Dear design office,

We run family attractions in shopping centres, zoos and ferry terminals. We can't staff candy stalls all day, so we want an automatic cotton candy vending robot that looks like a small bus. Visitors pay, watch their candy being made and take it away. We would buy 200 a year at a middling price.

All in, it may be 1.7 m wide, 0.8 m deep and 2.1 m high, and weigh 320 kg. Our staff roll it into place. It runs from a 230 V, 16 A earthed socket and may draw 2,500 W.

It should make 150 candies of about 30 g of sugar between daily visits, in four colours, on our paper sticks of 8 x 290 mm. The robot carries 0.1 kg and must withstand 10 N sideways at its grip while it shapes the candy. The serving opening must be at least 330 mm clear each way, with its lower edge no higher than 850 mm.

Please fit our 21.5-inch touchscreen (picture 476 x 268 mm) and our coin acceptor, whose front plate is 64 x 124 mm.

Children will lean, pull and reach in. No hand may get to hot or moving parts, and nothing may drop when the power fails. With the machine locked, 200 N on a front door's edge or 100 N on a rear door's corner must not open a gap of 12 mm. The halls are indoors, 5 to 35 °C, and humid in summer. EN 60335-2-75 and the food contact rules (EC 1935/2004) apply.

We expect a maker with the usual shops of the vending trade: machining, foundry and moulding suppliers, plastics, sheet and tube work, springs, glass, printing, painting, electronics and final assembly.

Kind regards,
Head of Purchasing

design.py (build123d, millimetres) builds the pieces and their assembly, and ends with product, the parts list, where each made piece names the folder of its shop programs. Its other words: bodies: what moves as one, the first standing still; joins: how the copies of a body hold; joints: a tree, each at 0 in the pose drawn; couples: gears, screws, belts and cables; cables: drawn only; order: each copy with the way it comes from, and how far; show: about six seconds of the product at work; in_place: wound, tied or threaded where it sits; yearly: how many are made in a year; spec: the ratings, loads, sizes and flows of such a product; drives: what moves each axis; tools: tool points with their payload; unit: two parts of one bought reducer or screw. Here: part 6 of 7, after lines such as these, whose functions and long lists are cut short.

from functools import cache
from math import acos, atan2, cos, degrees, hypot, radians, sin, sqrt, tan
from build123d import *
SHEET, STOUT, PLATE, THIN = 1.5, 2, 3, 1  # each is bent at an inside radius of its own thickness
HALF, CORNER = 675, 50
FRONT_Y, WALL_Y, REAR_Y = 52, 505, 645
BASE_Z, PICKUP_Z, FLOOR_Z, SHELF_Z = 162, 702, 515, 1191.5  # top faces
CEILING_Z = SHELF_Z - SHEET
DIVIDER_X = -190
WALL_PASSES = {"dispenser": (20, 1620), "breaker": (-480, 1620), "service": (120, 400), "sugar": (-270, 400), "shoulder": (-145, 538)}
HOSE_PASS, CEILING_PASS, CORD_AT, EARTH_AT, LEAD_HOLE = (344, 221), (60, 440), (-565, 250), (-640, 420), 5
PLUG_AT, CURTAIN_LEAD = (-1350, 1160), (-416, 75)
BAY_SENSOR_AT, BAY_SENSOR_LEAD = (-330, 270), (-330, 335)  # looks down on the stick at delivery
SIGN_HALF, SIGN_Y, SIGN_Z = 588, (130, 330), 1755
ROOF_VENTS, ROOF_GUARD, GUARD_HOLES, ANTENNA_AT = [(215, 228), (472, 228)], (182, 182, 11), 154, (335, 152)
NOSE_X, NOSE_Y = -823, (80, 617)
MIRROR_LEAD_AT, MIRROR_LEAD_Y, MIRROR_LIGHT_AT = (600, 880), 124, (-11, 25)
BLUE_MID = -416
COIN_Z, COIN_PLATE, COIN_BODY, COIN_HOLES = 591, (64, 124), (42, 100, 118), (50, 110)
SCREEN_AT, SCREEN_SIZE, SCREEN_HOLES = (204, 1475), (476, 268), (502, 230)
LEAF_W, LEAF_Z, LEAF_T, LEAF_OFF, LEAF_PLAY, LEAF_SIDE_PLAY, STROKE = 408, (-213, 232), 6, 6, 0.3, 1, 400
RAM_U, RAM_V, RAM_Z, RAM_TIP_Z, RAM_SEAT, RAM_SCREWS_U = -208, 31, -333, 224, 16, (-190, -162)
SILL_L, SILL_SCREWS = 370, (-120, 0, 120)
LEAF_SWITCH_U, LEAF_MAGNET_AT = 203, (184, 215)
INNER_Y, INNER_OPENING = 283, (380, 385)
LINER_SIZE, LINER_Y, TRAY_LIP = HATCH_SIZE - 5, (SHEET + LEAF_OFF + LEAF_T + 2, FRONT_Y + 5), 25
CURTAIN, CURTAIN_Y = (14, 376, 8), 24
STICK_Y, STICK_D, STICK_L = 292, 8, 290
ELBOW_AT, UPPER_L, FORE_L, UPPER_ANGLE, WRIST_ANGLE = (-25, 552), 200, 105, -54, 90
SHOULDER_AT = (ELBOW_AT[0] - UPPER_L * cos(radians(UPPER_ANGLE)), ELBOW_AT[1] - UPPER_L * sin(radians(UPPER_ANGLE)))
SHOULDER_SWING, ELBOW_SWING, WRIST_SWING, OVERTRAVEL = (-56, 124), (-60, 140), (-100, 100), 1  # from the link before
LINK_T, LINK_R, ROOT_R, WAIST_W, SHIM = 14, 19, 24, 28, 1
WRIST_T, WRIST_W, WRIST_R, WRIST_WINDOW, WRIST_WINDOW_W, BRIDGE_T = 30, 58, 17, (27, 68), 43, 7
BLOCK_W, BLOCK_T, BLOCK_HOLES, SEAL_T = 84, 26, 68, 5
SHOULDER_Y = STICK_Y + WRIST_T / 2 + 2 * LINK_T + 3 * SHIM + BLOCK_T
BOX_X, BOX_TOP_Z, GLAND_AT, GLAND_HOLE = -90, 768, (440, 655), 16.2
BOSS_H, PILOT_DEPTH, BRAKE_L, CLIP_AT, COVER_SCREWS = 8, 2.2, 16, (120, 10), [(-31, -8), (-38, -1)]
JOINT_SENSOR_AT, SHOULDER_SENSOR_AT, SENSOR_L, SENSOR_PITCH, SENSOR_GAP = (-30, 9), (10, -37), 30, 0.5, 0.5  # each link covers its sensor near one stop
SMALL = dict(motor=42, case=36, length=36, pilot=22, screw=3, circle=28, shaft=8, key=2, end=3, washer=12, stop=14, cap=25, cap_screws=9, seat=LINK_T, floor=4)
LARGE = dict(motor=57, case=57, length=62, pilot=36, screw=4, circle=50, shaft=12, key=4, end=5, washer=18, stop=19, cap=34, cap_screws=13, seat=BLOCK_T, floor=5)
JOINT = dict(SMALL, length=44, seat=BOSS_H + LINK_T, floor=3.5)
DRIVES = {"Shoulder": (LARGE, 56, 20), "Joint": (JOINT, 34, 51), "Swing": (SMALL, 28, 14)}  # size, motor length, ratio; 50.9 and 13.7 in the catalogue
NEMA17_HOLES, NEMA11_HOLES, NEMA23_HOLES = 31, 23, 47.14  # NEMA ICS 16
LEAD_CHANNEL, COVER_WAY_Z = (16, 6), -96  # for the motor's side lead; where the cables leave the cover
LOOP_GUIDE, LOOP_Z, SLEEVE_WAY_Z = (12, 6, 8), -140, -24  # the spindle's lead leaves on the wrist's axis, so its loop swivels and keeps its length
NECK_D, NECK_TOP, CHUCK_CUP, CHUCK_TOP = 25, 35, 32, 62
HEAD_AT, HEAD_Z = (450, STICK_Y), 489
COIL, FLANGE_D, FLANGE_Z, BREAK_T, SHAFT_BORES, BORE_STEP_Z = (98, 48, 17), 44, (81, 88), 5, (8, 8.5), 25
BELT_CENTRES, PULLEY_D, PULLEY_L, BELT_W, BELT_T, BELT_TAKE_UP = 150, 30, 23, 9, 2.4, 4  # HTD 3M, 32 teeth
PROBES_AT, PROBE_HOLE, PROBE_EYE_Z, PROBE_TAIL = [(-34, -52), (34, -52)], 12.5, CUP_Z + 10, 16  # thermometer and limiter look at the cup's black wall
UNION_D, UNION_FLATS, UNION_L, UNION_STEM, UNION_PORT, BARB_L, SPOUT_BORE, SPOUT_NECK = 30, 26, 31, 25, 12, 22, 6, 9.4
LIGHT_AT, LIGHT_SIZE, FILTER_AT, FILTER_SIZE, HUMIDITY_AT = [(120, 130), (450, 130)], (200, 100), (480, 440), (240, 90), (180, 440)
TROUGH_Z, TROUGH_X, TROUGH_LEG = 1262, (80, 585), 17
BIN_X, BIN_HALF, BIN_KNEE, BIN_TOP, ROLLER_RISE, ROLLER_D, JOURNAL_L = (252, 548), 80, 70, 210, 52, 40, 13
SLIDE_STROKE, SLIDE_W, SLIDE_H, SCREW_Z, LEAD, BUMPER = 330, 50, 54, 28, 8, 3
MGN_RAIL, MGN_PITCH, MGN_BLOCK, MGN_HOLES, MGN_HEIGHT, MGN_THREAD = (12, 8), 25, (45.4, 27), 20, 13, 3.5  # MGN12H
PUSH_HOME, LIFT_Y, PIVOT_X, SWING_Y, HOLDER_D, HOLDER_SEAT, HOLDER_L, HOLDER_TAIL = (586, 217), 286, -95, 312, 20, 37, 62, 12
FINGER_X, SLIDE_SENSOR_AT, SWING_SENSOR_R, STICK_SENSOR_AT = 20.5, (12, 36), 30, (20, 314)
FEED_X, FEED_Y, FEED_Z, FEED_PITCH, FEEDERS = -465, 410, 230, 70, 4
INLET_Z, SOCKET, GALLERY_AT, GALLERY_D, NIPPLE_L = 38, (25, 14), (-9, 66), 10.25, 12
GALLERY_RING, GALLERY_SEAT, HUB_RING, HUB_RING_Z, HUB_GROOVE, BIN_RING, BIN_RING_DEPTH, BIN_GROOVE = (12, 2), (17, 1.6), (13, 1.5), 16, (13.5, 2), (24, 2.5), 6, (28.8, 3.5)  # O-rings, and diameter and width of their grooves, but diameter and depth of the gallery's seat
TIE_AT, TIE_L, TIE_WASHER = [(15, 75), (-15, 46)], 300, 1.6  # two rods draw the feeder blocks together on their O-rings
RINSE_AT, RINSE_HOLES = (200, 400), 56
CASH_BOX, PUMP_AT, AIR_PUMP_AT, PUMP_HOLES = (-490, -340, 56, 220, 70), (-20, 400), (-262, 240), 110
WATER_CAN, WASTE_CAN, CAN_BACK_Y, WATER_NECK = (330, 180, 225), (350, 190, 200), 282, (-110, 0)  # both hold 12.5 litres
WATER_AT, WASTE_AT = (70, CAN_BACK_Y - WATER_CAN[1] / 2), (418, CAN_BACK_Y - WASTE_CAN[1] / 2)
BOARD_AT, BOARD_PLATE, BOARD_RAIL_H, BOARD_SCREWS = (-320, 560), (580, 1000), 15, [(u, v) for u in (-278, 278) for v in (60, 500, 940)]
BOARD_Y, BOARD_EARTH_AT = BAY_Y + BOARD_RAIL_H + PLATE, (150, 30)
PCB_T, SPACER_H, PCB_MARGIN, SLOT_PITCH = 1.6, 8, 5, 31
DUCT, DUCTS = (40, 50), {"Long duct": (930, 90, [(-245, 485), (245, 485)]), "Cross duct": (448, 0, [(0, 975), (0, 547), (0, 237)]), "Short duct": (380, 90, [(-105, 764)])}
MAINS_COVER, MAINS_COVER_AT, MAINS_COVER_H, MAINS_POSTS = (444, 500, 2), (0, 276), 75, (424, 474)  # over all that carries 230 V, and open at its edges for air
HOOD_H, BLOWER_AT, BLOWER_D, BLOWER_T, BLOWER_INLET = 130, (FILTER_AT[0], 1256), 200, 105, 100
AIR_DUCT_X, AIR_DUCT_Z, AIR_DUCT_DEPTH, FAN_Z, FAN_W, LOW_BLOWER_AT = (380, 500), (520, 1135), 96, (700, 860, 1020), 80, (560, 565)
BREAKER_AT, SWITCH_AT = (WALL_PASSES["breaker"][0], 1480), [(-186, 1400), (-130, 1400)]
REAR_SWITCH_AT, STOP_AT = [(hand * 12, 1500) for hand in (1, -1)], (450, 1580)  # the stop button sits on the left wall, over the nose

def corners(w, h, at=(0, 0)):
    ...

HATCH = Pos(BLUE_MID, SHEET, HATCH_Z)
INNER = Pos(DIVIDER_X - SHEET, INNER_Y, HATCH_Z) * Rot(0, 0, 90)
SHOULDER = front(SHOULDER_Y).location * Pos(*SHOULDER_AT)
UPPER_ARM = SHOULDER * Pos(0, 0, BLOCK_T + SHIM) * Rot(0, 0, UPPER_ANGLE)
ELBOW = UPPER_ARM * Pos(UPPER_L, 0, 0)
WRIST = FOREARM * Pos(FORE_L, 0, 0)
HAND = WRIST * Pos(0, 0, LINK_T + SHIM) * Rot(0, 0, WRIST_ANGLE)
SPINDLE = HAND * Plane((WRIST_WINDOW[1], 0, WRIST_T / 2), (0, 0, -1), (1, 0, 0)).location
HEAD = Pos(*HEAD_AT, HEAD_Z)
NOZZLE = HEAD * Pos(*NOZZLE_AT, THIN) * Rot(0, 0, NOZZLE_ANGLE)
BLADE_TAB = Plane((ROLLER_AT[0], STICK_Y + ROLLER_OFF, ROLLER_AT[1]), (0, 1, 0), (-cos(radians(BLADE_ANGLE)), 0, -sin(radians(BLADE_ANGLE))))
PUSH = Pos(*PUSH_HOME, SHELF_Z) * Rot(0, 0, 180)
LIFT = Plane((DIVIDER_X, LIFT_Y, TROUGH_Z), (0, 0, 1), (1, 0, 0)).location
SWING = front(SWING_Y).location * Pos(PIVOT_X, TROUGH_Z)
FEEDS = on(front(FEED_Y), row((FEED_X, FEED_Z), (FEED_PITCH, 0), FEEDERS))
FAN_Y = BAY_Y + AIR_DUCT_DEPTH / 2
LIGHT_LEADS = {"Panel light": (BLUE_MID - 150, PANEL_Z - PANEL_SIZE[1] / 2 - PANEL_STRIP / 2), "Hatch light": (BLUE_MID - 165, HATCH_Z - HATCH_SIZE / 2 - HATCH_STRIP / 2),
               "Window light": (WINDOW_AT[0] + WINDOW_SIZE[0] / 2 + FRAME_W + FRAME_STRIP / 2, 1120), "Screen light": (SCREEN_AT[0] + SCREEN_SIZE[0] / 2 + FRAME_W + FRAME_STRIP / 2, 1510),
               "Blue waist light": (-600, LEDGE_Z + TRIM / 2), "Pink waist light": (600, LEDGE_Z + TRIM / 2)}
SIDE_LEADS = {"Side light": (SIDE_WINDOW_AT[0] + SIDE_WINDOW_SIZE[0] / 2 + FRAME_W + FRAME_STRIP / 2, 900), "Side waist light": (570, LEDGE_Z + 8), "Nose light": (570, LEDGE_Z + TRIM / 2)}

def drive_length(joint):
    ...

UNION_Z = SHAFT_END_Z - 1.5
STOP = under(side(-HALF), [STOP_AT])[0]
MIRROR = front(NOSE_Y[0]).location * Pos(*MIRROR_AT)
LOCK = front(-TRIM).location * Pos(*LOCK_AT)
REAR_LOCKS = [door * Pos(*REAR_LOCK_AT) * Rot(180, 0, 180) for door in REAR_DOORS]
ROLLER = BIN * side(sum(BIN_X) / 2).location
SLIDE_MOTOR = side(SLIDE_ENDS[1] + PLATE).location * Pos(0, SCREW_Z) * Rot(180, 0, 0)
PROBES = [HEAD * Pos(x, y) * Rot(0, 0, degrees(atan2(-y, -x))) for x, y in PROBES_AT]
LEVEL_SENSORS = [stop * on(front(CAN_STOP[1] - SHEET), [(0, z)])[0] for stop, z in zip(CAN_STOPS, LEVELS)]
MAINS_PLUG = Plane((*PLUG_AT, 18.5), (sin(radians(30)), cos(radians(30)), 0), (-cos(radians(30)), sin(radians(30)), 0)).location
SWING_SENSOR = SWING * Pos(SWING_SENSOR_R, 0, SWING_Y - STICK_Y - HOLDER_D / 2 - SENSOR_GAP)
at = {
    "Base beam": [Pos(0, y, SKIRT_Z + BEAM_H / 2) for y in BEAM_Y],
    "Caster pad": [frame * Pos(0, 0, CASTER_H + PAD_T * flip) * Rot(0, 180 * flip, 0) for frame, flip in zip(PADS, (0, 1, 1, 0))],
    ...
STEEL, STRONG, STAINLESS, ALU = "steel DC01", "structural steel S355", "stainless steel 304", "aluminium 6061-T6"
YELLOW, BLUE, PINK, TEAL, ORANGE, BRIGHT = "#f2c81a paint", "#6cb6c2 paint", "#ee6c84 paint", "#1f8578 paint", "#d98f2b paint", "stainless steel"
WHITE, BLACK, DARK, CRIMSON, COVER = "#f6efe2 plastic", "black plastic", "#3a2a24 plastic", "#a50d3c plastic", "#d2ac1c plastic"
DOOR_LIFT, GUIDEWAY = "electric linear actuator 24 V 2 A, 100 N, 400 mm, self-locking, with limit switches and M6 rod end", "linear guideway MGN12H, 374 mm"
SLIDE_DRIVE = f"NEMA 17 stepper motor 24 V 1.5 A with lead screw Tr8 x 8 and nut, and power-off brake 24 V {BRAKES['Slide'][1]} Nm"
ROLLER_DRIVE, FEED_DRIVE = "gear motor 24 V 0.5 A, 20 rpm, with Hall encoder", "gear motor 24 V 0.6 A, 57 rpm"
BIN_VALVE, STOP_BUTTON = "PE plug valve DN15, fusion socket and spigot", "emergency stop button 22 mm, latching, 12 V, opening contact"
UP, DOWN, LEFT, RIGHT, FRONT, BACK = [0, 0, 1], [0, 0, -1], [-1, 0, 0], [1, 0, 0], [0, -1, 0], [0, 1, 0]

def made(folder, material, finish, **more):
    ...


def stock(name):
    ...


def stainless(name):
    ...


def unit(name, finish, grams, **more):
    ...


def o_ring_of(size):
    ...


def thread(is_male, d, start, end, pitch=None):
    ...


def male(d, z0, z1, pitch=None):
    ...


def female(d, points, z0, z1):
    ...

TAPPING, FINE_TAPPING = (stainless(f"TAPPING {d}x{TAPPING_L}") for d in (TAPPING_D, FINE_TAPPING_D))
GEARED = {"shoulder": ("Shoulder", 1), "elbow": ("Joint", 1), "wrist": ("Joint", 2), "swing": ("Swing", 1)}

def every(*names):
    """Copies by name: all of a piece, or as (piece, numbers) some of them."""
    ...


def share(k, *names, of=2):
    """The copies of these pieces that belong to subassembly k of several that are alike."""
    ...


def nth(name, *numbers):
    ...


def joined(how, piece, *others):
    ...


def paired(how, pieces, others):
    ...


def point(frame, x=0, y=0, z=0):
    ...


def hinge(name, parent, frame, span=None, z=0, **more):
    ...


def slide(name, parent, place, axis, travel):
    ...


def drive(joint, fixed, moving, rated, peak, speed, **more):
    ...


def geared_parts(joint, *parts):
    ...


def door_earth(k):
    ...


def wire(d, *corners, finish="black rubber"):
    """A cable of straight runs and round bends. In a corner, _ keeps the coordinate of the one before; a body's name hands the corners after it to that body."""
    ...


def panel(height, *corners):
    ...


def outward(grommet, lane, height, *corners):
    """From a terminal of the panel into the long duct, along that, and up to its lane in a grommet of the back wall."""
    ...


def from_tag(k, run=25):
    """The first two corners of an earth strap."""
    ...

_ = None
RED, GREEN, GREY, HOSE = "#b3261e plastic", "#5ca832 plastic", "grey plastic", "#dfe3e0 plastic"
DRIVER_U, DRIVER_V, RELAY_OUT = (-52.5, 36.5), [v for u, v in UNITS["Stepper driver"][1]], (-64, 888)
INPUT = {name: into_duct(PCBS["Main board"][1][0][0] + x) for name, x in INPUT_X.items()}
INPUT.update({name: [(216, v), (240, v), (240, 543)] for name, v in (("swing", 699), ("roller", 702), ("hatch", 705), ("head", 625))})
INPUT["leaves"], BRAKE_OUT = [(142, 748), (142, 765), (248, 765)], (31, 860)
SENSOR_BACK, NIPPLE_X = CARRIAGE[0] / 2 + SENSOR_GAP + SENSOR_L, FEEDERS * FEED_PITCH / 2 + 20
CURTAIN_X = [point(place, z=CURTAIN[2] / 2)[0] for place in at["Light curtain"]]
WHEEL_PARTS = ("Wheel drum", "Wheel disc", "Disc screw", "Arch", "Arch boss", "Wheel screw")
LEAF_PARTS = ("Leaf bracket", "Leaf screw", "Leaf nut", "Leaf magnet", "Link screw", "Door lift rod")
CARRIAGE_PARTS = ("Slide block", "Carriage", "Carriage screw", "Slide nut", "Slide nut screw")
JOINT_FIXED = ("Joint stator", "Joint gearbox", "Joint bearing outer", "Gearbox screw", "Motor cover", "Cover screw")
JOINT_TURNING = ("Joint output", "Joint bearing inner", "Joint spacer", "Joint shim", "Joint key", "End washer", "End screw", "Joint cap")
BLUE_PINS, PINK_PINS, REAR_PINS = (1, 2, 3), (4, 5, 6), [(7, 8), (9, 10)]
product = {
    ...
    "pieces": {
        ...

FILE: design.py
        "Roller axle": unit("shoulder screw ISO 7379 8 x 30 M6", "stainless steel", 19, threads=male(6, 0, -11)),
        "Axle nut": stock("ISO7040 M6"),
        "Chamber light": unit("LED panel 12 V 6 W", WHITE, 130),
        "Air filter": unit("washable steel mesh air filter 265 x 110", "stainless steel", 180),
        "Filter stud": stock("STUD M4x10"),
        "Filter nut": stainless("DIN466 M4"),
        "Humidity sensor": unit("temperature and humidity sensor 12 V", WHITE, 12),
        "Ceiling screw": TAPPING,
        # Stick dispenser
        "Left bin end": made("left_bin_end", STAINLESS, BRIGHT),
        "Right bin end": made("right_bin_end", STAINLESS, BRIGHT),
        "Bin wall": made("bin_wall", STAINLESS, BRIGHT),
        "Roller shroud": made("roller_shroud", STAINLESS, BRIGHT),
        "Trough": made("trough", STAINLESS, BRIGHT),
        "Bin foot screw": TAPPING,
        "Optical sensor": unit("diffuse optical sensor 12 V, range set from 50 to 500 mm", BLACK, 12),
        "Stick roller": made("stick_roller", ALU, "aluminium"),
        "Roller block": made("roller_block", ALU, "aluminium"),
        "Floating block": made("floating_block", ALU, "aluminium"),
        "Roller bearing inner": stock("BEARING 6801"),
        "Roller bearing outer": stock("BEARING 6801"),
        "Roller motor": unit(ROLLER_DRIVE, "zinc steel", 210),
        "Roller motor shaft": unit(ROLLER_DRIVE, "steel", 30),
        "Roller set screw": stainless("ISO4026 M4x16"),
        "Roller motor screw": stainless("ISO4762 M3x16"),
        "Roller block screw": stainless("ISO4762 M3x12"),
        "Slide frame": made("slide_frame", STEEL, "zinc steel"),
        "Slide rail": unit(GUIDEWAY, "steel", 240),
        "Slide block": unit(GUIDEWAY, "steel", 54, threads=female(3, corners(MGN_HOLES, MGN_HOLES), MGN_HEIGHT, MGN_HEIGHT - MGN_THREAD)),
        "Rail screw": stainless("ISO4762 M3x8"),
        "Carriage": made("carriage", ALU, "aluminium"),
        "Carriage screw": stainless("ISO4762 M3x30"),
        "Slide stator": unit(SLIDE_DRIVE, "blackened steel", 285, threads=female(3, corners(NEMA17_HOLES, NEMA17_HOLES), 0, -4.5)),
        "Slide rotor": unit(SLIDE_DRIVE, "stainless steel", 200),
        "Slide nut": unit(SLIDE_DRIVE, "brass", 13),
        "Slide motor screw": stainless("ISO7380 M3x6"),
        "Slide nut screw": stainless("ISO7380 M3x10"),
        "Slide bumper": stock("FOOT 10x3"),
        "Slide screw": TAPPING,
        "Lift stud": stock("STUD M4x10"),
        "Lift stud nut": stock("ISO4032 M4"),
        "Push finger": made("push_finger", STRONG, "zinc steel"),
        "Swing bracket": made("swing_bracket", STEEL, "zinc steel"),
        "Swing gearbox screw": stainless("ISO7380 M3x8"),
        "Stick holder": made("stick_holder", ALU, "aluminium"),
        "Holder screw": stainless("ISO4026 M4x8"),
        # Sugar and water
        "Sugar rack": made("sugar_rack", STAINLESS, BRIGHT),
        "Rack screw": TAPPING,
        "Feeder block": made("feeder_block", "acetal (POM)", WHITE),
        "Feed screw": made("feed_screw", "stainless steel 303", BRIGHT),
        "Feed motor": unit(FEED_DRIVE, "zinc steel", 210),
        "Feed motor shaft": unit(FEED_DRIVE, "steel", 30),
        "Feed set screw": stainless("ISO4026 M3x5"),
        "Feed motor screw": stainless("ISO4762 M3x16"),
        "Hub ring": o_ring_of(HUB_RING),
        "Bin ring": o_ring_of(BIN_RING),
        "Gallery ring": o_ring_of(GALLERY_RING),
        "Hose nipple": unit("barbed hose nipple M12, 10 mm, with thread sealant", "stainless steel", 16, threads=male(12, 0, -NIPPLE_L)),
        "Tie rod": stainless(f"ROD M6x{TIE_L}"),
        "Tie washer": stainless("ISO7089 M6"),
        "Tie nut": stock("ISO7040 M6"),
        "Sugar bin": made("sugar_bin", "HDPE", WHITE),
        "Bin valve": unit(BIN_VALVE, WHITE, 24, material="HDPE"),
        "Bin valve plug": unit(BIN_VALVE, "#2a3fb0 plastic", 9, material="HDPE"),
        "Bin plug": unit("beaded plug 40 mm", WHITE, 14, material="silicone"),
        "Cash box": made("cash_box", STEEL, YELLOW),
        "Water can": unit("water can 12 L", "#4a66b0 plastic", 620, material="HDPE"),
        "Waste can": unit("waste water can 12 L", "#8a86b8 plastic", 620, material="HDPE"),
        "Level sensor": unit("capacitive liquid level sensor 12 V NPN, reads through a plastic wall, self-adhesive", WHITE, 12),
        "Water pump": unit("diaphragm water pump 24 V 30 W with strainer and built-in 3 bar bypass valve", BLACK, 600),
        "Air pump": unit("centrifugal air pump 24 V 40 W, 60 l/min, 30 mbar when shut off", BLACK, 850),
        "Pump screw": TAPPING,
        "Rinse valve": unit("3/2 solenoid water valve 24 V 5 W, 6 mm push-in ports", BLACK, 140),
        "Rinse valve screw": TAPPING,
        # Electrics
        "Control panel": made("control_panel", "galvanised steel DX51D", "zinc steel"),
        "Panel screw": stainless("ISO7380 M4x8"),
        "Main board": made("main_board", "FR4", "#c22a24 plastic"),
        "Relay board": made("relay_board", "FR4", "#c22a24 plastic"),
        "Terminal board": made("terminal_board", "FR4", "#c22a24 plastic"),
        "Computer board": unit("Android computer board 12 V 15 W with 4G", BLACK, 140),
        "Induction board": unit("induction heating board 230 V 1800 W", "#a8902c plastic", 520),
        "Board spacer": unit("hexagon spacer M3 x 8, male and female", "brass", 1.3, threads=male(3, 0, -4) + female(3, [(0, 0)], SPACER_H, 1.5)),
        "Board screw": stainless("ISO7380 M3x6"),
        "Stepper driver": unit("stepper driver 24 V 4.2 A", BLACK, 210),
        "Large supply": unit("power supply 230 V to 24 V 350 W", "aluminium", 760),
        "Small supply": unit("power supply 230 V to 12 V 150 W, with fused outputs", "aluminium", 420),
        "Head driver": unit("brushless motor driver 24 V 15 A, brakes when its run signal drops", BLACK, 200),
        "Solid-state relay": unit("solid-state relay 230 V 25 A", BLACK, 110),
        "Time switch": unit("time switch 230 V 25 A", WHITE, 260),
        "Contactor": unit("contactor 230 V 25 A, coil 12 V", "grey plastic", 330),
        "Fuse block": unit("fuse block 230 V, five ways, 4 A each", "grey plastic", 90),
        "Unit screw": stainless("ISO7380 M3x6"),
        "Mains cover": made("mains_cover", "PC V0", "clear"),
        "Mains cover post": unit(f"hexagon spacer M4 x {MAINS_COVER_H}, male and female", "brass", 26, threads=male(4, 0, -6) + female(4, [(0, 0)], MAINS_COVER_H, MAINS_COVER_H - 10)),
        "Mains cover screw": stainless("ISO7380 M4x8"),
        "Long duct": unit("slotted wiring duct 40 x 50, self-adhesive, long", "#5f7d92 plastic", 370),
        "Cross duct": unit("slotted wiring duct 40 x 50, self-adhesive, cross", "#5f7d92 plastic", 180),
        "Short duct": unit("slotted wiring duct 40 x 50, self-adhesive, short", "#5f7d92 plastic", 150),
        "Blower": unit("centrifugal blower 230 V 85 W", "aluminium", 2100),
        "Lower blower": unit("blower 24 V 20 W", BLACK, 220),
        "Blower screw": TAPPING,
        "Heater fan": unit("PTC heater 230 V 150 W with fan and thermostat", BLACK, 260),
        "Heater shutter": unit("back-draught shutter 80 mm, sprung aluminium flap", "aluminium", 35),
        "Fan screw": FINE_TAPPING,
        "Breaker": unit("overcurrent and residual-current breaker (RCBO) 230 V 16 A 30 mA in its case", WHITE, 320),
        "Breaker screw": TAPPING,
        "Door switch": unit("magnetic door switch 12 V, self-adhesive", WHITE, 6),
        "Door magnet": unit("cased magnet, self-adhesive", WHITE, 9),
        "Stop switch": unit(STOP_BUTTON, "chrome", 35, threads=male(22, 0, -16, 1)),
        "Stop button": unit(STOP_BUTTON, "#d01818 plastic", 12),
        "Stop switch nut": unit("panel nut M22 x 1", "chrome", 4, threads=[thread(False, 22, (0, 0, 0), (0, 0, 3), 1)]),
        "Mains plug": unit("earthed mains plug CEE 7/7, 16 A", BLACK, 45),
        "Lead bush": unit("cable bush 5 mm", "black rubber", 0.1, material="rubber"),
        "Grommet": unit("cable grommet 30 mm", "black rubber", 3, material="rubber"),
        "Cable gland": stock("GLAND M16"),
        "Gland nut": stock("ISO4035 M16x1.5"),
        "Earth screw": stainless("ISO7380 M4x10"),
        "Earth stud": stock("STUD M4x10"),
        "Earth tag": unit("ring terminal M4", "brass", 0.8),
        "Earth washer": unit("toothed lock washer DIN 6798 A 4.3", "zinc steel", 0.15),
        "Earth nut": stock("ISO4032 M4"),
    },
    "bodies": {
        "frame": every("Base plate"),
        "blue door": every("Blue face", "Blue rim", "Blue waist", "Blue skirt", "Blue stile", "Hatch lift bracket", "Blue panel", "Panel light", "Hatch light", "Blue waist light", "Nail inlay",
                           "Plaque wall", "Plaque face", "Plaque bezel", "Coin acceptor", "Coin button", "Coin screw", "Coin nut", "Lock", "Lock screw", "Hatch guide screw", "Sill guide",
                           nth("Hinge socket", *BLUE_PINS), nth("Hinge bolt", 1), nth("Door magnet", 1), nth("Lead bush", 1, 2, 3), *door_earth(0),
                           *share(0, *WHEEL_PARTS, "Card plate", "Card screw", "Door guide", "Door lift", "Door lift screw", "Door lift nut", "Leaf switch")),
        "lock": every("Lock plug", nth("Lock cam", 1), nth("Cam screw", 1)),
        "hatch lift": every("Hatch leaf", *share(0, *LEAF_PARTS)),
        "pink door": every("Pink face", "Pink rim", "Pink waist", "Pink skirt", "Pink stile", "Window liner", "Card backing", "Card spacer", "Blanking plate", "Window frame", "Window gasket", "Window pane",
                           "Window screw", "Window light", "Screen bezel", "Screen light", "Screen", "Screen screw", "Awning", "Awning post", "Awning screw", "Awning post screw",
                           "Badge body", "Badge face", "Pink waist light", nth("Hinge socket", *PINK_PINS), nth("Hinge bolt", 2), nth("Door magnet", 2), nth("Lead bush", 4, 5, 6), *door_earth(1),
                           *share(1, *WHEEL_PARTS, "Card plate", "Card screw")),
        **{f"rear door {k + 1}": every(nth("Hinge socket", *REAR_PINS[k]), nth("Hinge bolt", k + 3), nth("Door magnet", k + 3), *door_earth(k + 2), *share(k, "Rear door", "Rear stile", "Rear lock", "Rear lock screw")) for k in (0, 1)},
        **{f"rear lock {k + 1}": every(nth("Rear lock plug", k + 1), nth("Lock cam", k + 2), nth("Cam screw", k + 2)) for k in (0, 1)},
        "inner lift": every("Inner leaf", *share(1, *LEAF_PARTS)),
        "shoulder": every("Upper arm", "Shoulder output", "Shoulder bearing inner", "Seal sleeve", "Shoulder key", "Shoulder washer", "Shoulder end screw", "Shoulder cap", "Cable clip", "Clip screw",
                          nth("Cap screw", 1, 2), nth("Stop pin", 2), nth("Home sensor", 2), nth("Sensor nut", 2), *share(0, *JOINT_FIXED)),
        "elbow": every("Forearm", nth("Cap screw", 3, 4), nth("Stop pin", 3), nth("Home sensor", 3), nth("Sensor nut", 3),
                       *share(0, *JOINT_TURNING), *share(1, *JOINT_FIXED)),
        "wrist": every("Wrist frame", nth("Cap screw", 5, 6), "Spindle bridge", "Tail bearing outer", "Spindle bearing outer", "Spindle sleeve", "Spindle stator", "Spindle motor screw", "Bridge screw",
                       *share(1, *JOINT_TURNING)),
        "spindle": every("Chuck", "Tail bearing inner", "Spindle bearing inner", "Spindle rotor", "Chuck screw", nth("Grip ring", 1, 2, 3), "Stick"),
        **{f"{joint} rotor": every(*geared_parts(joint, "rotor")) for joint in GEARED},
        "head": every("Head shaft", "Sugar pipe", "Pipe bush", "Head bearing inner", "Bearing spacer", "Head pulley", "Head pulley screw", "Shaft nut", "Heat break", "Head cup", "Lock washer", "Cup screw",
                      "Head cover", "Cover bolt", "Union rotor"),
        "head motor": every("Head rotor", "Motor pulley", "Motor pulley screw"),
        "blade roller": every("Blade roller"),
        "stick roller": every("Stick roller", "Roller bearing inner", "Roller motor shaft", "Roller set screw"),
        "stick push": every("Push finger", *share(0, *CARRIAGE_PARTS)),
        "stick lift": every("Swing bracket", "Swing stator", "Swing gearbox", "Swing gearbox screw", nth("Home sensor", 6), nth("Sensor nut", 6), *share(1, *CARRIAGE_PARTS)),
        "push screw": every(nth("Slide rotor", 1)),
        "lift screw": every(nth("Slide rotor", 2)),
        "swing": every("Stick holder", "Swing output", "Holder screw", nth("Grip ring", 4)),
        **{f"sugar {k + 1}": every(*share(k, "Feed screw", "Hub ring", "Feed motor shaft", "Feed set screw", of=FEEDERS)) for k in range(FEEDERS)},
    },
    "joins": [  # set screws, end screws and the screws and nut under the head get thread locker, which no join names
        # Body: MIG stitch welds
        *paired("weld", ["Caster pad"], [nth("Base beam", 1, 1, 2, 2)]),
        *joined("weld", "Base plate", "Base beam", "Back wall", "Divider", "Left wall", "Right wall", "Front frame", "Rear frame", "Can stop"),
        *joined("weld", "Back wall", "Divider", "Left wall", "Right wall", "Roof", "Chamber floor", "Chamber roof", "Pickup floor", "Pickup roof", "Shoulder box", "Head rail",
                "Filter hood", "Air duct", "Panel rail", "Bin comb"),
        *joined("weld", "Divider", "Chamber floor", "Chamber roof", "Pickup floor", "Inner lift bracket", "Roof"),
        *joined("weld", "Left wall", "Roof", "Pickup floor", "Pickup roof", "Front frame", "Rear frame", "Nose skirt", "Nose ledge", "Nose cheek", nth("Hinge pin", *BLUE_PINS, *REAR_PINS[1])),
        *joined("weld", "Right wall", "Roof", "Chamber floor", "Chamber roof", "Front frame", "Rear frame", nth("Hinge pin", *PINK_PINS, *REAR_PINS[0])),
        *joined("weld", "Front frame", "Divider", "Chamber floor", "Chamber roof", "Head rail", "Roof"),
        *joined("weld", "Chamber floor", "Shoulder box", "Deck post"), *joined("weld", "Chamber roof", "Filter hood"), *joined("weld", "Roof", "Sign base", "Rear frame"), *joined("weld", "Rear frame", "Post rib"),
        *joined("weld", nth("Nose ledge", 1), "Nose skirt", "Nose waist"), *joined("weld", nth("Nose ledge", 2), "Nose waist", "Nose cheek"), *joined("weld", "Nose wrap", "Nose cheek"),
        # Doors, deck and stainless work: TIG
        *joined("weld", "Blue face", "Blue rim", "Blue waist", "Hatch lift bracket"), *joined("weld", "Blue skirt", "Blue waist", nth("Hinge socket", 1)),
        *joined("weld", "Blue rim", nth("Hinge socket", 2, 3)),
        *joined("weld", "Pink face", "Pink rim", "Pink waist", "Window liner", "Card backing", "Blanking plate"), *joined("weld", "Pink skirt", "Pink waist", nth("Hinge socket", 4)),
        *joined("weld", "Pink rim", nth("Hinge socket", 5, 6)), *paired("weld", [nth("Rear door", 1, 1, 2, 2)], [nth("Hinge socket", 7, 8, 9, 10)]),
        *joined("weld", "Blue stile", "Blue face", "Blue waist", "Blue skirt"), *joined("weld", "Pink stile", "Pink face", "Pink waist", "Pink skirt"), *paired("weld", ["Rear door"], ["Rear stile"]),
        *joined("weld", "Bay front", "Bay liner"), *joined("braze", "Sugar pipe", "Pipe bush"),
        *joined("weld", "Deck", "Collar"), *joined("weld", "Drip tray", "Air ring"), *joined("weld", "Head plate", "Funnel"), *joined("weld", "Funnel", "Drain spout"),
        *paired("weld", ["Blue skirt", "Pink skirt", "Rear door"], ["Hinge bolt"]),
        *joined("weld", "Left bin end", "Bin wall", "Roller shroud", "Trough"), *joined("weld", "Right bin end", "Bin wall", "Roller shroud", "Trough"),
        # Weld nuts, clinch studs and clinch nuts
        *joined("press", "Divider", "Lift stud"), *joined("weld", "Hatch lift bracket", *share(0, "Door lift nut")), *joined("weld", "Inner lift bracket", *share(1, "Door lift nut")),
        *joined("weld", "Shoulder box", "Shoulder nut"), *paired("press", [nth("Base plate", 1, 1), nth("Back wall", 1, 1, 1), "Blue skirt", "Pink skirt", "Rear door"], ["Earth stud"]),
        *paired("press", [nth("Panel rail", 1, 1, 1, 2, 2, 2)], ["Panel nut"]), *joined("press", "Collar", "Bowl nut"), *joined("press", "Chamber roof", "Filter stud"),
        # Trim: acrylic cement, or the adhesive tape that the part comes with
        *joined("glue", "Blue panel", "Panel light", "Plaque wall"), *joined("glue", "Plaque bezel", "Plaque wall", "Plaque face"), *joined("glue", "Blue face", "Hatch light", "Nail inlay"),
        *joined("glue", "Window frame", "Window light"), *joined("glue", "Screen bezel", "Screen light"), *joined("glue", "Side frame", "Side light"),
        *joined("glue", "Blue skirt", "Blue waist light"), *joined("glue", "Pink skirt", "Pink waist light"), *joined("glue", nth("Nose ledge", 1), "Nose light"),
        *joined("glue", "Right wall", "Side waist light", "Side plate"), *joined("glue", "Badge body", "Pink face", "Badge face"),
        *joined("glue", "Mirror body", nth("Nose cheek", 1), "Mirror face", "Mirror arm face", "Mirror light"), *paired("glue", [nth("Arch", 1, 1, 1, 2, 2, 2)], ["Arch boss"]),
        *paired("glue", [nth("Front frame", 1, 1), nth("Rear frame", 1, 1)], ["Door switch"]), *paired("glue", ["Blue stile", "Pink stile", "Rear door"], ["Door magnet"]),
        *paired("glue", ["Bay liner"], ["Light curtain"]), *paired("glue", ["Can stop"], ["Level sensor"]),
        *paired("glue", [nth("Door guide", 1, 1, 3, 3)], ["Leaf switch"]), *paired("glue", ["Hatch leaf", "Inner leaf"], ["Leaf magnet"]),
        *paired("glue", [nth("Slide frame", 1, 1, 2, 2)], ["Slide bumper"]), *joined("glue", "Control panel", *DUCTS), *joined("glue", "Sign base", "Antenna"),
        # Glazing: self-adhesive gaskets, panes bedded in silicone, as the drip tray is round each of its holes
        *joined("glue", "Head plate", "Drip tray"),
        *paired("glue", ["Window gasket", "Side gasket", "Window pane", "Side pane"], ["Pink face", "Right wall", "Window frame", "Side frame"]),
        # Bearings and pins
        *joined("press", "Shoulder block", "Shoulder bearing outer", "Shoulder seal", nth("Stop pin", 1)),
        *joined("press", "Upper arm", *share(0, "Joint bearing outer"), nth("Stop pin", 2)), *joined("press", "Forearm", *share(1, "Joint bearing outer"), nth("Stop pin", 3)),
        *joined("press", "Head housing", "Head bearing outer"), *joined("press", "Head shaft", "Pipe bush"),
        *joined("press", "Roller block", nth("Roller bearing outer", 1)), *joined("press", "Stick roller", "Roller bearing inner"),
        *joined("press", "Spindle bridge", "Tail bearing outer", "Spindle bearing outer"), *joined("glue", "Chuck", "Tail bearing inner", "Spindle bearing inner"),
        # Plugs; bumpers, grommets and bushes also snap behind the sheet with a lip
        *paired("snap", ["Sugar bin"], ["Bin plug"]), *paired("press", [nth("Front frame", 1, 1), nth("Rear frame", 1, 1)], ["Door bumper"]),
        *paired("press", [nth("Back wall", *[1] * len(WALL_PASSES)), "Divider", "Chamber roof", "Roof", "Left wall", "Nose wrap"], ["Grommet"]),
        *paired("press", [nth("Blue face", 1, 1), "Blue waist", nth("Pink face", 1, 1), "Pink waist", nth("Right wall", 1, 1), "Left wall", "Nose waist", nth("Front frame", 1, 1),
                          nth("Pickup roof", 1, 1), nth("Rear frame", 1, 1), "Can stop"], ["Lead bush"]),
        *paired("weld", ["Sugar bin"], ["Bin valve"]), *paired("rests", ["Bin valve"], ["Feeder block"]), *[[copy, "Base plate-1", "rests"] for copy in every("Cash box", "Water can", "Waste can")],
    ],
    "joints": [
        # The controller runs the arm's pivots together and keeps the stick off floors and bowl; the inner door has to be up only for the way into the pickup bay
        hinge("shoulder", "frame", SHOULDER, [a - UPPER_ANGLE for a in SHOULDER_SWING], BLOCK_T / 2, after={"inner lift": STROKE}),
        hinge("elbow", "shoulder", ELBOW, [a + UPPER_ANGLE for a in ELBOW_SWING], LINK_T / 2),
        hinge("wrist", "elbow", WRIST, [a - WRIST_ANGLE for a in WRIST_SWING], LINK_T / 2),
        hinge("spindle", "wrist", SPINDLE),
        hinge("shoulder rotor", "frame", SHOULDER, z=-LARGE["length"]),
        hinge("elbow rotor", "shoulder", ELBOW, z=-BOSS_H - JOINT["length"]), hinge("wrist rotor", "elbow", WRIST, z=-BOSS_H - JOINT["length"]),
        hinge("head", "frame", HEAD), hinge("head motor", "frame", HEAD * Pos(0, BELT_CENTRES, 0)),
        hinge("blade roller", "frame", BLADE_TAB.location, z=15),
        hinge("stick roller", "frame", ROLLER),
        slide("stick push", "frame", point(PUSH, z=PLATE + 6), LEFT, SLIDE_STROKE), hinge("push screw", "frame", PUSH * SLIDE_MOTOR),
        slide("stick lift", "frame", point(LIFT, z=PLATE + 6), UP, SLIDE_STROKE), hinge("lift screw", "frame", LIFT * SLIDE_MOTOR),
        hinge("swing", "stick lift", SWING, (-90, 0), after={"stick lift": SLIDE_STROKE}), hinge("swing rotor", "stick lift", SWING, z=-SMALL["length"]),
        *[hinge(f"sugar {k + 1}", "frame", FEEDS[k]) for k in range(FEEDERS)],
        slide("inner lift", "frame", point(INNER, RAM_U, RAM_V), UP, STROKE),
        # The four doors lift off their pins only when they stand open
        hinge("blue door", "frame", at["Hinge pin"][1], (-118, 0), lifts_off=True, holds_by="hand"),
        hinge("lock", "blue door", LOCK, (0, 90), holds_by="hand"),  # a quarter turn sets the cam behind the frame; tumblers hold each lock there
        slide("hatch lift", "blue door", point(HATCH, RAM_U, RAM_V), UP, STROKE),
        hinge("pink door", "frame", at["Hinge pin"][4], (0, 170), after={"blue door": -60}, lifts_off=True, holds_by="hand"),
        *[hinge(f"rear door {k + 1}", "frame", at["Hinge pin"][REAR_PINS[k][0] - 1], span, lifts_off=True, holds_by="hand")
          for k, span in enumerate(((-233, 0), (0, 170)))],
        *[hinge(f"rear lock {k + 1}", f"rear door {k + 1}", REAR_LOCKS[k], (0, 90), holds_by="hand") for k in (0, 1)],
    ],
    "couples": [
        *[{"follows": f"{joint} rotor", "drive": joint, "ratio": DRIVES[name][2], "between": every(*geared_parts(joint, "rotor", "output")), "unit": True} for joint, (name, k) in GEARED.items()],
        {"follows": "head motor", "drive": "head", "between": every("Motor pulley", "Head pulley"), "belt": "Belt-1"},
        *[{"follows": f"{name} screw", "drive": f"stick {name}", "ratio": 360 / LEAD, "between": every(*share(k, "Slide rotor", "Slide nut")), "unit": True} for k, name in enumerate(("push", "lift"))],
    ],
    "drives": [
        drive("shoulder", "Shoulder stator", "Shoulder rotor", 10, 18, 60, brake=True),
        *[drive(joint, *geared_parts(joint, "stator", "rotor"), 4, 6, 90, brake=True) for joint in ("elbow", "wrist")],  # what the gearbox bears
        drive("spindle", "Spindle stator", "Spindle rotor", 0.05, 0.07, 3600),
        drive("head", "Head stator", "Head rotor", 0.4, 1.2, 21000),
        drive("stick roller", "Roller motor", "Roller motor shaft", 1, 2.5, 120),
        *[drive(f"stick {name}", *share(k, "Slide stator", "Slide rotor"), 60, 100, 80, brake=True) for k, name in enumerate(("push", "lift"))],
        drive("swing", "Swing stator", "Swing rotor", 1.5, 2.2, 90),
        *[drive(f"sugar {k + 1}", *share(k, "Feed motor", "Feed motor shaft", of=FEEDERS), 1, 2, 342) for k in range(FEEDERS)],
        *[drive(name, *share(k, "Door lift", "Door lift rod"), 100, 150, 60) for k, name in enumerate(("hatch lift", "inner lift"))],
    ],
    "tools": [{"on": "Chuck-1", "at": point(SPINDLE, z=CHUCK_TOP + 170), "payload_kg": 0.1}],
    # Rails
    #   230 V 11 A, in 3 x 1.5 mm2: plug > 16 A 30 mA breaker > time switch > contactor > relay 1. Supplies, chamber heaters and blower hang on 3 x 0.75 mm2, each behind a 4 A fuse.
    #   The stop button, the switches of all four doors and the head limiter's contact (230 C) lie in series with the contactor's coil: each cuts heaters and drives, and the brakes close.
    #   Earth: the cord's core ends on its own screw in the back wall; straps join head plate, control panel and all four doors to studs on the body.
    #   230 V loads: solid-state relay 1 > induction board > head coil, 1800 W; relay 2 > three chamber heaters, 450 W; relay 3 > blower, 85 W.
    #   The chamber heaters run only between sales, with head and blower off; the blower's pressure holds their shutters shut.
    #   24 V 14.6 A, large supply 1 > terminal board 1 > stepper drivers 1 to 4: shoulder 2.8 A, elbow 1.5 A, wrist 1.5 A, spindle 0.7 A; and > relay board. Each way has a fuse.
    #   24 V 14.6 A, large supply 2 > terminal board 2 > stepper drivers 5 to 8: stick push 1.5 A, stick lift 1.5 A, swing 1 A, one spare; and > head driver > head motor, 7.5 A.
    #   Relay board: two reversing relay pairs > door lifts, 2 A each; MOSFETs > four feed motors, stick roller, water pump, air pump, lower blower, rinse valve and the five brakes of arm and stick slides, 1.4 A.
    #   Its outputs stay off until the main board has written them. After each candy the valve sends 33 ml of water up round the sugar pipe into the spinning cup; the sugar's way stays dry.
    #   12 V 12.5 A, small supply, ahead of the contactor > computer > screen and both level sensors; > main board > coin acceptor, sensors, contactor coil; > lights, 80 W. Each way has a fuse.
    #   Main board: step, direction and enable for each driver; inputs for six home sensors, roller encoder, stick sensor, humidity sensor, coin pulses and door switches,
    #   for the head sensor, on whose reading of the cup relay 1 holds 100 to 195 C (a reading that doesn't rise under heat stops the sales); for both ends of both leaves;
    #   for the light curtain, which sends a closing hatch back up and keeps the inner door still;
    #   and for the bay sensor: no stick at delivery, or one that is left behind, stops the sales. The hatch's shut switch feeds the inputs of the stepper drivers,
    #   head driver and solid-state relays, so with the hatch open the motors only hold and nothing heats. A hatch that doesn't reach this switch is raised again.
    #   The lift holds the hatch shut until the head has been rinsed and braked to rest. The level sensors reach two inputs of the computer, which sells nothing while water is low or waste is high.
    "cables": [
        # Mains
        wire(9, point(MAINS_PLUG), point(MAINS_PLUG, z=-40), (-1150, 1030, 4.5), (-800, 900, _), (CORD_AT[0], 900, _), (_, 780, CORD_AT[1]), (_, BOARD_Y + 25, _), (_, _, 1620), (-486, _, _), (_, 470, _), (_, _, BREAKER_AT[1] + 45)),
        wire(8, (-474, 478, BREAKER_AT[1] + 45), (_, _, 1625), (_, BOARD_Y + 38, _), (BOARD_AT[0] - 250, _, _), *panel(38, (250, 237), (-186, 237), (-186, 182))),
        wire(8, *panel(28, (-155, 182), (-155, 237), (155, 237), (155, 174))),
        wire(8, *panel(12, (-186, 182), (-186, 232), (124, 232), (124, 164))),
        wire(8, *panel(40, (186, 174), (186, 242), (124, 242), (124, 164))),
        wire(8, *panel(12, (155, 174), (155, 242), (62, 242), (62, 292))),
        *[wire(6, *panel(h, (124, 164), (124, 240), (245, 240), (245, 547), (u, 547), (u, 489))) for u, h in ((-155, 20), (-31, 26), (93, 14))],
        wire(6, *panel(20, (124, 164), (124, 292))), wire(6, *panel(20, (124, 164), (124, 230), (186, 230), (186, 292))),
        wire(8, *panel(20, (62, 292), (62, 237), (0, 237), (0, 199))),
        wire(6, *panel(18, (124, 292), (124, 241), (-245, 241), (-245, 144), (-400, 144)), (290, FAN_Y, FAN_Z[0]), (AIR_DUCT_X[0] - THIN - 50, _, _)),
        *[wire(6, (AIR_DUCT_X[0] - 25, FAN_Y, low + FAN_W / 2 - 1), (_, _, high - FAN_W / 2 + 1)) for low, high in zip(FAN_Z, FAN_Z[1:])],
        wire(6, *panel(22, (186, 292), (186, 233), (-245, 233), (-245, 702)), (BLOWER_AT[0] - BLOWER_D / 2, _, _)),
        wire(8, *outward("service", 1, 16, (-31, 199), (-31, 237)), (_, STICK_Y, _), (318, _, _), (_, _, 552), (378, _, _), (HEAD_AT[0] - COIL[0] / 2, _, 564), finish="#d8cfb8 plastic"),
        # Earth
        wire(3, *from_tag(1, 65), (_, 590, CORD_AT[1]), (CORD_AT[0] - 3, _, _), (_, 620, _), finish=GREEN),
        wire(3, *from_tag(2, 60), (_, _, 420), *from_tag(8)[::-1], finish=GREEN),
        wire(3, *from_tag(3, 40), *from_tag(6)[::-1], finish=GREEN),
        *[wire(3, *from_tag(4 + k), (x, 80, 200), door, (x, 150, 330), *from_tag(9 + k, 50)[::-1], finish=GREEN) for k, (door, x) in enumerate((("blue door", -615), ("pink door", 612)))],
        *[wire(3, *from_tag(7 - k), (x, 600, 500), (_, _, 760), f"rear door {k + 1}", (x, 625, 880), *from_tag(11 + k, 50)[::-1], finish=GREEN) for k, x in enumerate((610, -600))],
        # 24 V and 12 V on the panel
        *[wire(5, *panel(15, (u, 489), (u, 547), (-245, 547), (-245, v), (-192, v)), finish=RED) for u, v in ((-155, 640), (-31, 764))],
        *[wire(3, *panel(15, (-158, v), (DRIVER_U[0], v)), finish=RED) for v in DRIVER_V],
        wire(4, *panel(15, (-192, 671), (-238, 671), (-238, 919), (-64, 919)), finish=RED),
        wire(4, *panel(15, (-192, 795), (-252, 795), (-252, 550), (186, 550), (186, 480)), finish=RED),
        wire(4, *panel(13, (93, 489), (93, 543), (240, 543), (240, 857), (211, 857)), finish=RED),
        wire(4, *panel(15, (97, 489), (97, 582)), finish=RED),
        # Signals on the panel
        *[wire(3, *panel(12, (80, DRIVER_V[0] + 13 * k), *[(68 - 2.5 * k, DRIVER_V[0] + 13 * k), (68 - 2.5 * k, v)] * (k > 0), (DRIVER_U[1], v)), finish=GREY) for k, v in enumerate(DRIVER_V)],
        wire(4, *panel(13, (170, 748), (170, 800)), finish=GREY),
        wire(4, *panel(13, (110, 748), (110, 775), (70, 775), (70, 900), (48, 900)), finish=GREY),
        *[wire(3, *panel(13, (216, v), (236, v), *way_on), finish=GREY) for v, way_on in ((609, [(236, 454), (205, 454)]), (640, [(236, 299), (201, 299)]), (671, [(236, 144), (192, 144)]))],
        # Arm: one sleeve carries the cores of the three outer motors, two brakes and two sensors, and loses some at each cover; its loop swings in front of the shoulder box
        *[wire(3, *panel(h, BRAKE_OUT, (BRAKE_OUT[0], 846), (-70, 846), (-70, v), (DRIVER_U[0], v))) for v, h in zip(DRIVER_V[:2] + DRIVER_V[4:6], (46, 42, 50, 54))],
        wire(5, *outward("shoulder", 5, 35, (DRIVER_U[0], DRIVER_V[0])), (_, 460, _), (_, _, SHOULDER_AT[1] - LARGE["motor"] / 2)),
        wire(3, *outward("shoulder", 1, 13, *INPUT["shoulder"]), (_, 410, _), (SHOULDER_AT[0] + SHOULDER_SENSOR_AT[0], _, SHOULDER_AT[1] + SHOULDER_SENSOR_AT[1]), (_, SHOULDER_Y - BLOCK_T - SHIM + SENSOR_GAP + SENSOR_L, _)),
        *[wire(4, *panel(35, (DRIVER_U[0], v), (-254, v), (-254, DRIVER_V[1] - 30))) for v in DRIVER_V[2:4]],
        *[wire(3, *panel(13, *INPUT[name], (-254, 543), (-254, DRIVER_V[1] - 70)), *panel(h, (-254, DRIVER_V[1]), (DRIVER_U[0], DRIVER_V[1])))
          for name, h in (("elbow", 40), ("wrist", 43))],
        wire(8, *outward("shoulder", 0, 35, (DRIVER_U[0], DRIVER_V[1])), (_, GLAND_AT[0], _), (_, _, GLAND_AT[1]), (-31, _, _), (_, 405, 762), (-72, 354, 785),
             "shoulder", point(UPPER_ARM, 95, 0, -5.5), point(UPPER_ARM, 152, 0, -5.5), point(UPPER_ARM, 152, -6, COVER_WAY_Z), point(ELBOW, -15, -6, COVER_WAY_Z)),
        wire(8, "shoulder", point(ELBOW, -15, 5, COVER_WAY_Z), point(ELBOW, -52, 5, COVER_WAY_Z), point(ELBOW, -48, 62, COVER_WAY_Z),
             "elbow", point(WRIST, -70, 0, COVER_WAY_Z), point(WRIST, -15, 0, COVER_WAY_Z)),
        wire(5, "elbow", point(WRIST, z=-BOSS_H - drive_length("Joint") - 2), "wrist", point(WRIST, z=LOOP_Z), point(HAND, WRIST_WINDOW[1] + SLEEVE_WAY_Z, 0, LOOP_Z - LINK_T - SHIM),
             point(SPINDLE, 14, 0, SLEEVE_WAY_Z)),
        *[wire(2, body, *[point(frame, *JOINT_SENSOR_AT, z) for z in (LINK_T + SHIM - SENSOR_GAP - SENSOR_L, COVER_WAY_Z + 3)], point(frame, -13, JOINT_SENSOR_AT[1], COVER_WAY_Z + 3))
          for frame, body in ((ELBOW, "shoulder"), (WRIST, "elbow"))],
        # Head, sugar and pumps
        wire(7, *outward("service", 0, 30, (186, 480), (186, 547)), (_, 450, _), (320, _, _), (_, _, 550), (HEAD_AT[0] - 28.5, _, _)),
        wire(4, *outward("service", 6, 14, RELAY_OUT), (_, PUMP_AT[1], _), (10, _, _), (_, _, BASE_Z + 56)),
        wire(3, *outward("service", 9, 14, BRAKE_OUT, (BRAKE_OUT[0], 850)), (_, RINSE_AT[1], _), (RINSE_AT[0], _, _), (_, _, BASE_Z + 55)),

        *[wire(4, *outward("service", 4 + k, 13 + 4 * k, *INPUT["head"]), (_, probe.position.Y - 8 * k, _), (probe.position.X, _, _), point(probe, z=-PROBE_TAIL)) for k, probe in enumerate(PROBES)],
        *[wire(3, *outward("service", lane, 14 + 4 * k, (186, 904), (186, 972)), (_, CAN_BACK_Y + 40, _), (sensor.position.X, _, _), (_, _, sensor.position.Z), point(sensor))
          for k, (lane, sensor) in enumerate(zip((7, 11), LEVEL_SENSORS))],
        wire(4, *outward("sugar", 0, 14, RELAY_OUT), (_, AIR_PUMP_AT[1], _), (_, _, BASE_Z + 66)),
        *[wire(3, *outward("sugar", 4 + k, 14, RELAY_OUT), (_, 484, _), (_, _, 272 + 4 * k), (feed.position.X, _, _), (_, _, FEED_Z + 16)) for k, feed in enumerate(FEEDS)],
        wire(4, *outward("sugar", 1, 14, RELAY_OUT), (_, INNER_Y + RAM_U + 36, _), (_, _, 660), (DIVIDER_X - SHEET - RAM_V - 15, _, _)),
        wire(3, *panel(14, RELAY_OUT, (-240, RELAY_OUT[1])), (_, _, 478), (LOW_BLOWER_AT[0], _, _), (_, _, LOW_BLOWER_AT[1] - 48)),
        # Stick dispenser and chamber roof; the roller's encoder and the swing's sensor share their motors' sleeves
        *[wire(3, *panel(13, *INPUT[name], (-254, 543), (-254, v - 70)), *panel(h, (-254, v), (u, v)))
          for name, (u, v), h in (("swing", (DRIVER_U[0], DRIVER_V[6]), 39), ("roller", RELAY_OUT, 14))],
        wire(2, "stick lift", point(SWING_SENSOR, z=-SENSOR_L), point(SWING, SWING_SENSOR_R, 0, -55), point(SWING, SMALL["motor"] / 2, 0, -55)),
        wire(4, *outward("dispenser", 1, 14, RELAY_OUT), (_, STICK_Y, _), (BIN_X[1] + 62, _, _), (_, _, TROUGH_Z + ROLLER_RISE + 16)),
        wire(4, *outward("dispenser", 2, 35, (DRIVER_U[0], DRIVER_V[4])), (_, 203, _), (205, _, _), (_, _, SHELF_Z + SCREW_Z + 21)),
        wire(4, *outward("dispenser", 6, 35, (DRIVER_U[0], DRIVER_V[5])), (_, 460, _), (_, LIFT_Y, 1640), (DIVIDER_X + SCREW_Z + 21, _, _)),
        wire(4, *outward("dispenser", 7, 35, (DRIVER_U[0], DRIVER_V[6])), (_, 450, _), (_, _, 1450), (0, _, 1420),
             "stick lift", (-10, _, 1230), (PIVOT_X, 430, TROUGH_Z), (_, SWING_Y + drive_length("Swing"), _)),
        wire(3, *outward("dispenser", 3, 13, *INPUT["push"]), (_, PUSH_HOME[1] - SLIDE_SENSOR_AT[0], _), (658, _, _), (_, _, SHELF_Z + SLIDE_SENSOR_AT[1]), (PUSH_HOME[0] + SENSOR_BACK, _, _)),
        wire(3, *outward("dispenser", 8, 13, *INPUT["lift"]), (_, LIFT_Y - SLIDE_SENSOR_AT[0], _), (_, _, SHELF_Z + 8), (DIVIDER_X + SLIDE_SENSOR_AT[1], _, _), (_, _, TROUGH_Z - SENSOR_BACK)),
        wire(3, *outward("dispenser", 4, 13, *INPUT["stick"]), (_, 345, _), (58, _, _), (_, _, SHELF_Z + 8), (_, STICK_Y, _), (STICK_SENSOR_AT[0] + 10, _, _)),
        wire(3, *panel(13, *INPUT["hatch"][:2]), (_, _, 1611.5), (-486, _, _), (_, CURTAIN_LEAD[1], _), (CURTAIN_LEAD[0], _, _), (_, _, 1140), (CURTAIN_X[0], _, _), (_, _, 1105), (_, CURTAIN_Y, _)),
        wire(2, (CURTAIN_X[1], CURTAIN_Y, 1105), (_, LINER_Y[1] + 3.5, _), (_, _, 1128), (CURTAIN_X[0], _, _), (_, _, 1098), (_, CURTAIN_Y, _)),
        wire(3, *outward("dispenser", 10, 13, *INPUT["humidity"]), (_, CEILING_PASS[1], _), (CEILING_PASS[0] + 4, _, _), (_, _, 1172), (130, _, _), (160, _, 1180), (HUMIDITY_AT[0] + 8, _, _)),
        wire(4, *outward("dispenser", 9, 20, (93, 489), (93, 551)), (_, CEILING_PASS[1] - 4, _), (CEILING_PASS[0] - 4, _, _), (_, _, 1172), (_, 230, _), (_, 200, 1185), (_, 180, _), finish=WHITE),
        wire(4, (LIGHT_AT[0][0] + 87.5, 150, 1185), (LIGHT_AT[1][0] - 87.5, _, _), finish=WHITE),
        wire(3, *outward("dispenser", 5, 13, *INPUT["doors"]), (_, FRONT_Y + 20, _), (SWITCH_AT[1][0], _, _), (_, _, SWITCH_AT[1][1]), (_, FRONT_Y, _)),
        wire(2, (SWITCH_AT[1][0], FRONT_Y, SWITCH_AT[1][1]), (_, FRONT_Y + 14, _), (SWITCH_AT[0][0], _, _), (_, FRONT_Y, _)),
        wire(3, *panel(16, *INPUT["doors"], (-240, 543)), (_, _, REAR_SWITCH_AT[1][1]), (REAR_SWITCH_AT[1][0], _, _), (_, REAR_Y, _)),
        wire(2, (REAR_SWITCH_AT[1][0], REAR_Y, REAR_SWITCH_AT[1][1]), (_, 595, _), (REAR_SWITCH_AT[0][0], _, _), (_, REAR_Y, _)),
        wire(3, *panel(19, *INPUT["doors"], (251, 543)), (_, _, 1626), (-488, _, _), (_, STOP_AT[0], _), (_, _, STOP_AT[1]), point(STOP, z=-38)),
        # Leaf switches and bay sensor; the hatch's pair comes in the coin acceptor's sleeve
        wire(3, *panel(13, *INPUT["leaves"]), (_, _, 1616), (-470, _, _), (_, INNER_Y + LEAF_SWITCH_U, _), (at["Leaf switch"][3].position.X - 4, _, _), point(at["Leaf switch"][3], 0, -15, 4)),
        wire(3, *panel(16, *INPUT["leaves"]), (_, _, 1620), (-480, _, _), (_, BAY_SENSOR_LEAD[1], _), (BAY_SENSOR_LEAD[0], _, _), (_, _, CEILING_Z - 12), (_, BAY_SENSOR_AT[1] + 36, _)),
        *[wire(2, body, point(at["Leaf switch"][k + 1], 0, 15, 4), point(at["Leaf switch"][k], 0, -15, 4)) for k, body in ((0, "blue door"), (2, "frame"))],
        wire(3, "blue door", point(at["Leaf switch"][0], 0, 15, 4), (_, _, 715), (-300, 30, _), (_, _, 610), (BLUE_MID + COIN_BODY[0] / 2, _, _)),
        wire(3, *outward("dispenser", 11, 16, (124, 904), (124, 970)), (_, ANTENNA_AT[1], _), (ANTENNA_AT[0], _, _), (_, _, SIGN_Z)),
        # Doors, with a loop at each hinge
        wire(6, *outward("dispenser", 0, 18, (155, 904), (155, 978)), (_, 400, _), (630, _, _), (_, 200, _), (_, 180, 1350),
             "pink door", (615, 90, 1350), (_, 24, 1560), (SCREEN_AT[0] + SCREEN_SIZE[0] / 2 + 5, _, _)),
        wire(6, *panel(14, (0, 941), (0, 975), (254, 975)), (_, _, 1613), (-477, _, _), (_, 400, _), (-630, _, _), (_, 200, _), (_, 180, 1350),
             "blue door", (-615, 90, 1350), (_, 32, 1600), (-655, _, _), (_, _, 710), (-650, 12, 680), (-610, _, _), (BLUE_MID + RAM_U + 26, 21, _)),
        wire(4, *panel(13, *INPUT["coin"], (247, 543)), (_, _, 1629), (-482, _, _), (_, 408, _), (-637, _, _), (_, 200, _), (_, 180, 1350),
             "blue door", (-622, 90, 1350), (_, 39, 1607), (-662, _, _), (_, _, 575), (BLUE_MID - COIN_BODY[0] / 2, _, _)),
        wire(4, "blue door", (BLUE_MID + RAM_U + 51, 32, 645), (-500, _, _), (_, _, 610), (BLUE_MID - COIN_BODY[0] / 2, _, _)),
        # Light strips
        *[wire(2, "blue door", (BLUE_MID - COIN_BODY[0] / 2, y, 560), (LIGHT_LEADS[name][0], _, _), (_, _, LIGHT_LEADS[name][1]), (_, end, _), finish=WHITE)
          for name, y, end in (("Panel light", 20, 0), ("Blue waist light", 70, 11))],
        wire(1.5, "blue door", (BLUE_MID - COIN_BODY[0] / 2, 4.8, 636), (BLUE_MID - SILL_L / 2 - 5, _, _), (_, _, LIGHT_LEADS["Hatch light"][1]), (LIGHT_LEADS["Hatch light"][0], _, _), (_, 0, _), finish=WHITE),
        wire(2, "pink door", (SCREEN_AT[0] + SCREEN_SIZE[0] / 2 + 5, 20, LIGHT_LEADS["Screen light"][1]), (LIGHT_LEADS["Screen light"][0], _, _), (_, 0, _), finish=WHITE),
        *[wire(2, "pink door", (SCREEN_AT[0] + SCREEN_SIZE[0] / 2 + 5, 25, z), (x, _, _), *down, (LIGHT_LEADS[name][0], _, LIGHT_LEADS[name][1]), (_, end, _), finish=WHITE)
          for name, x, z, down, end in (("Window light", LIGHT_LEADS["Window light"][0], 1360, [], 0), ("Pink waist light", 645, 1345, [(_, _, 560), (_, 49.5, 500)], 11))],
        *[wire(2, *panel(10, (93, 489), (93, 551), (lane, 551)), (_, _, 490), (_, SIDE_LEADS[name][0] + 40, _), (x, _, _), (_, _, SIDE_LEADS[name][1]), (_, SIDE_LEADS[name][0], _), (end, _, _), finish=WHITE)
          for name, lane, x, end in (("Side light", -236, 630, HALF), ("Side waist light", -239, 620, HALF - 11), ("Nose light", 236, -620, NOSE_X + 11))],
        wire(10, *panel(24, (110, 483)), *panel(MAINS_COVER_H - 8, (110, 483), (320, 483)), (_, *MIRROR_LEAD_AT), (-706, _, _), (_, 130, _), (-760, 110, 860), (-818, _, 785), (-803, 125, 735),
             point(MIRROR, *MIRROR_LIGHT_AT, -5), finish="#efe6cf plastic"),
        # Hoses: air to the sugar gallery and on to the head, water through the valve to the nozzle or to the union's second passage, drain
        wire(10, (AIR_PUMP_AT[0] - 46, AIR_PUMP_AT[1] + 5, HOSE_PASS[1]), (FEED_X - NIPPLE_X - 32, _, _), (_, HOSE_PASS[0], _), (FEED_X - NIPPLE_X, _, _), finish=HOSE),
        wire(10, (FEED_X + NIPPLE_X, *HOSE_PASS), (HEAD_AT[0], _, _), (_, _, 325), (_, STICK_Y, 366), (_, _, HEAD_Z + UNION_Z - UNION_L - BARB_L), finish=HOSE),
        wire(6, (WATER_AT[0] + WATER_NECK[0], WATER_AT[1], BASE_Z + 5), (_, _, 450), (PUMP_AT[0] - 28, PUMP_AT[1] + 15, _), (_, _, BASE_Z + 63), finish=HOSE),
        wire(6, (PUMP_AT[0] - 28, PUMP_AT[1] - 15, BASE_Z + 63), (_, _, 280), (RINSE_AT[0] - 14, RINSE_AT[1] - 8, _), (_, _, BASE_Z + 55), finish=HOSE),
        wire(6, (RINSE_AT[0] + 14, RINSE_AT[1] + 8, BASE_Z + 55), (_, _, 430), (NOZZLE.position.X, _, _), (_, NOZZLE.position.Y, _), (_, _, NOZZLE.position.Z - 16), finish=HOSE),
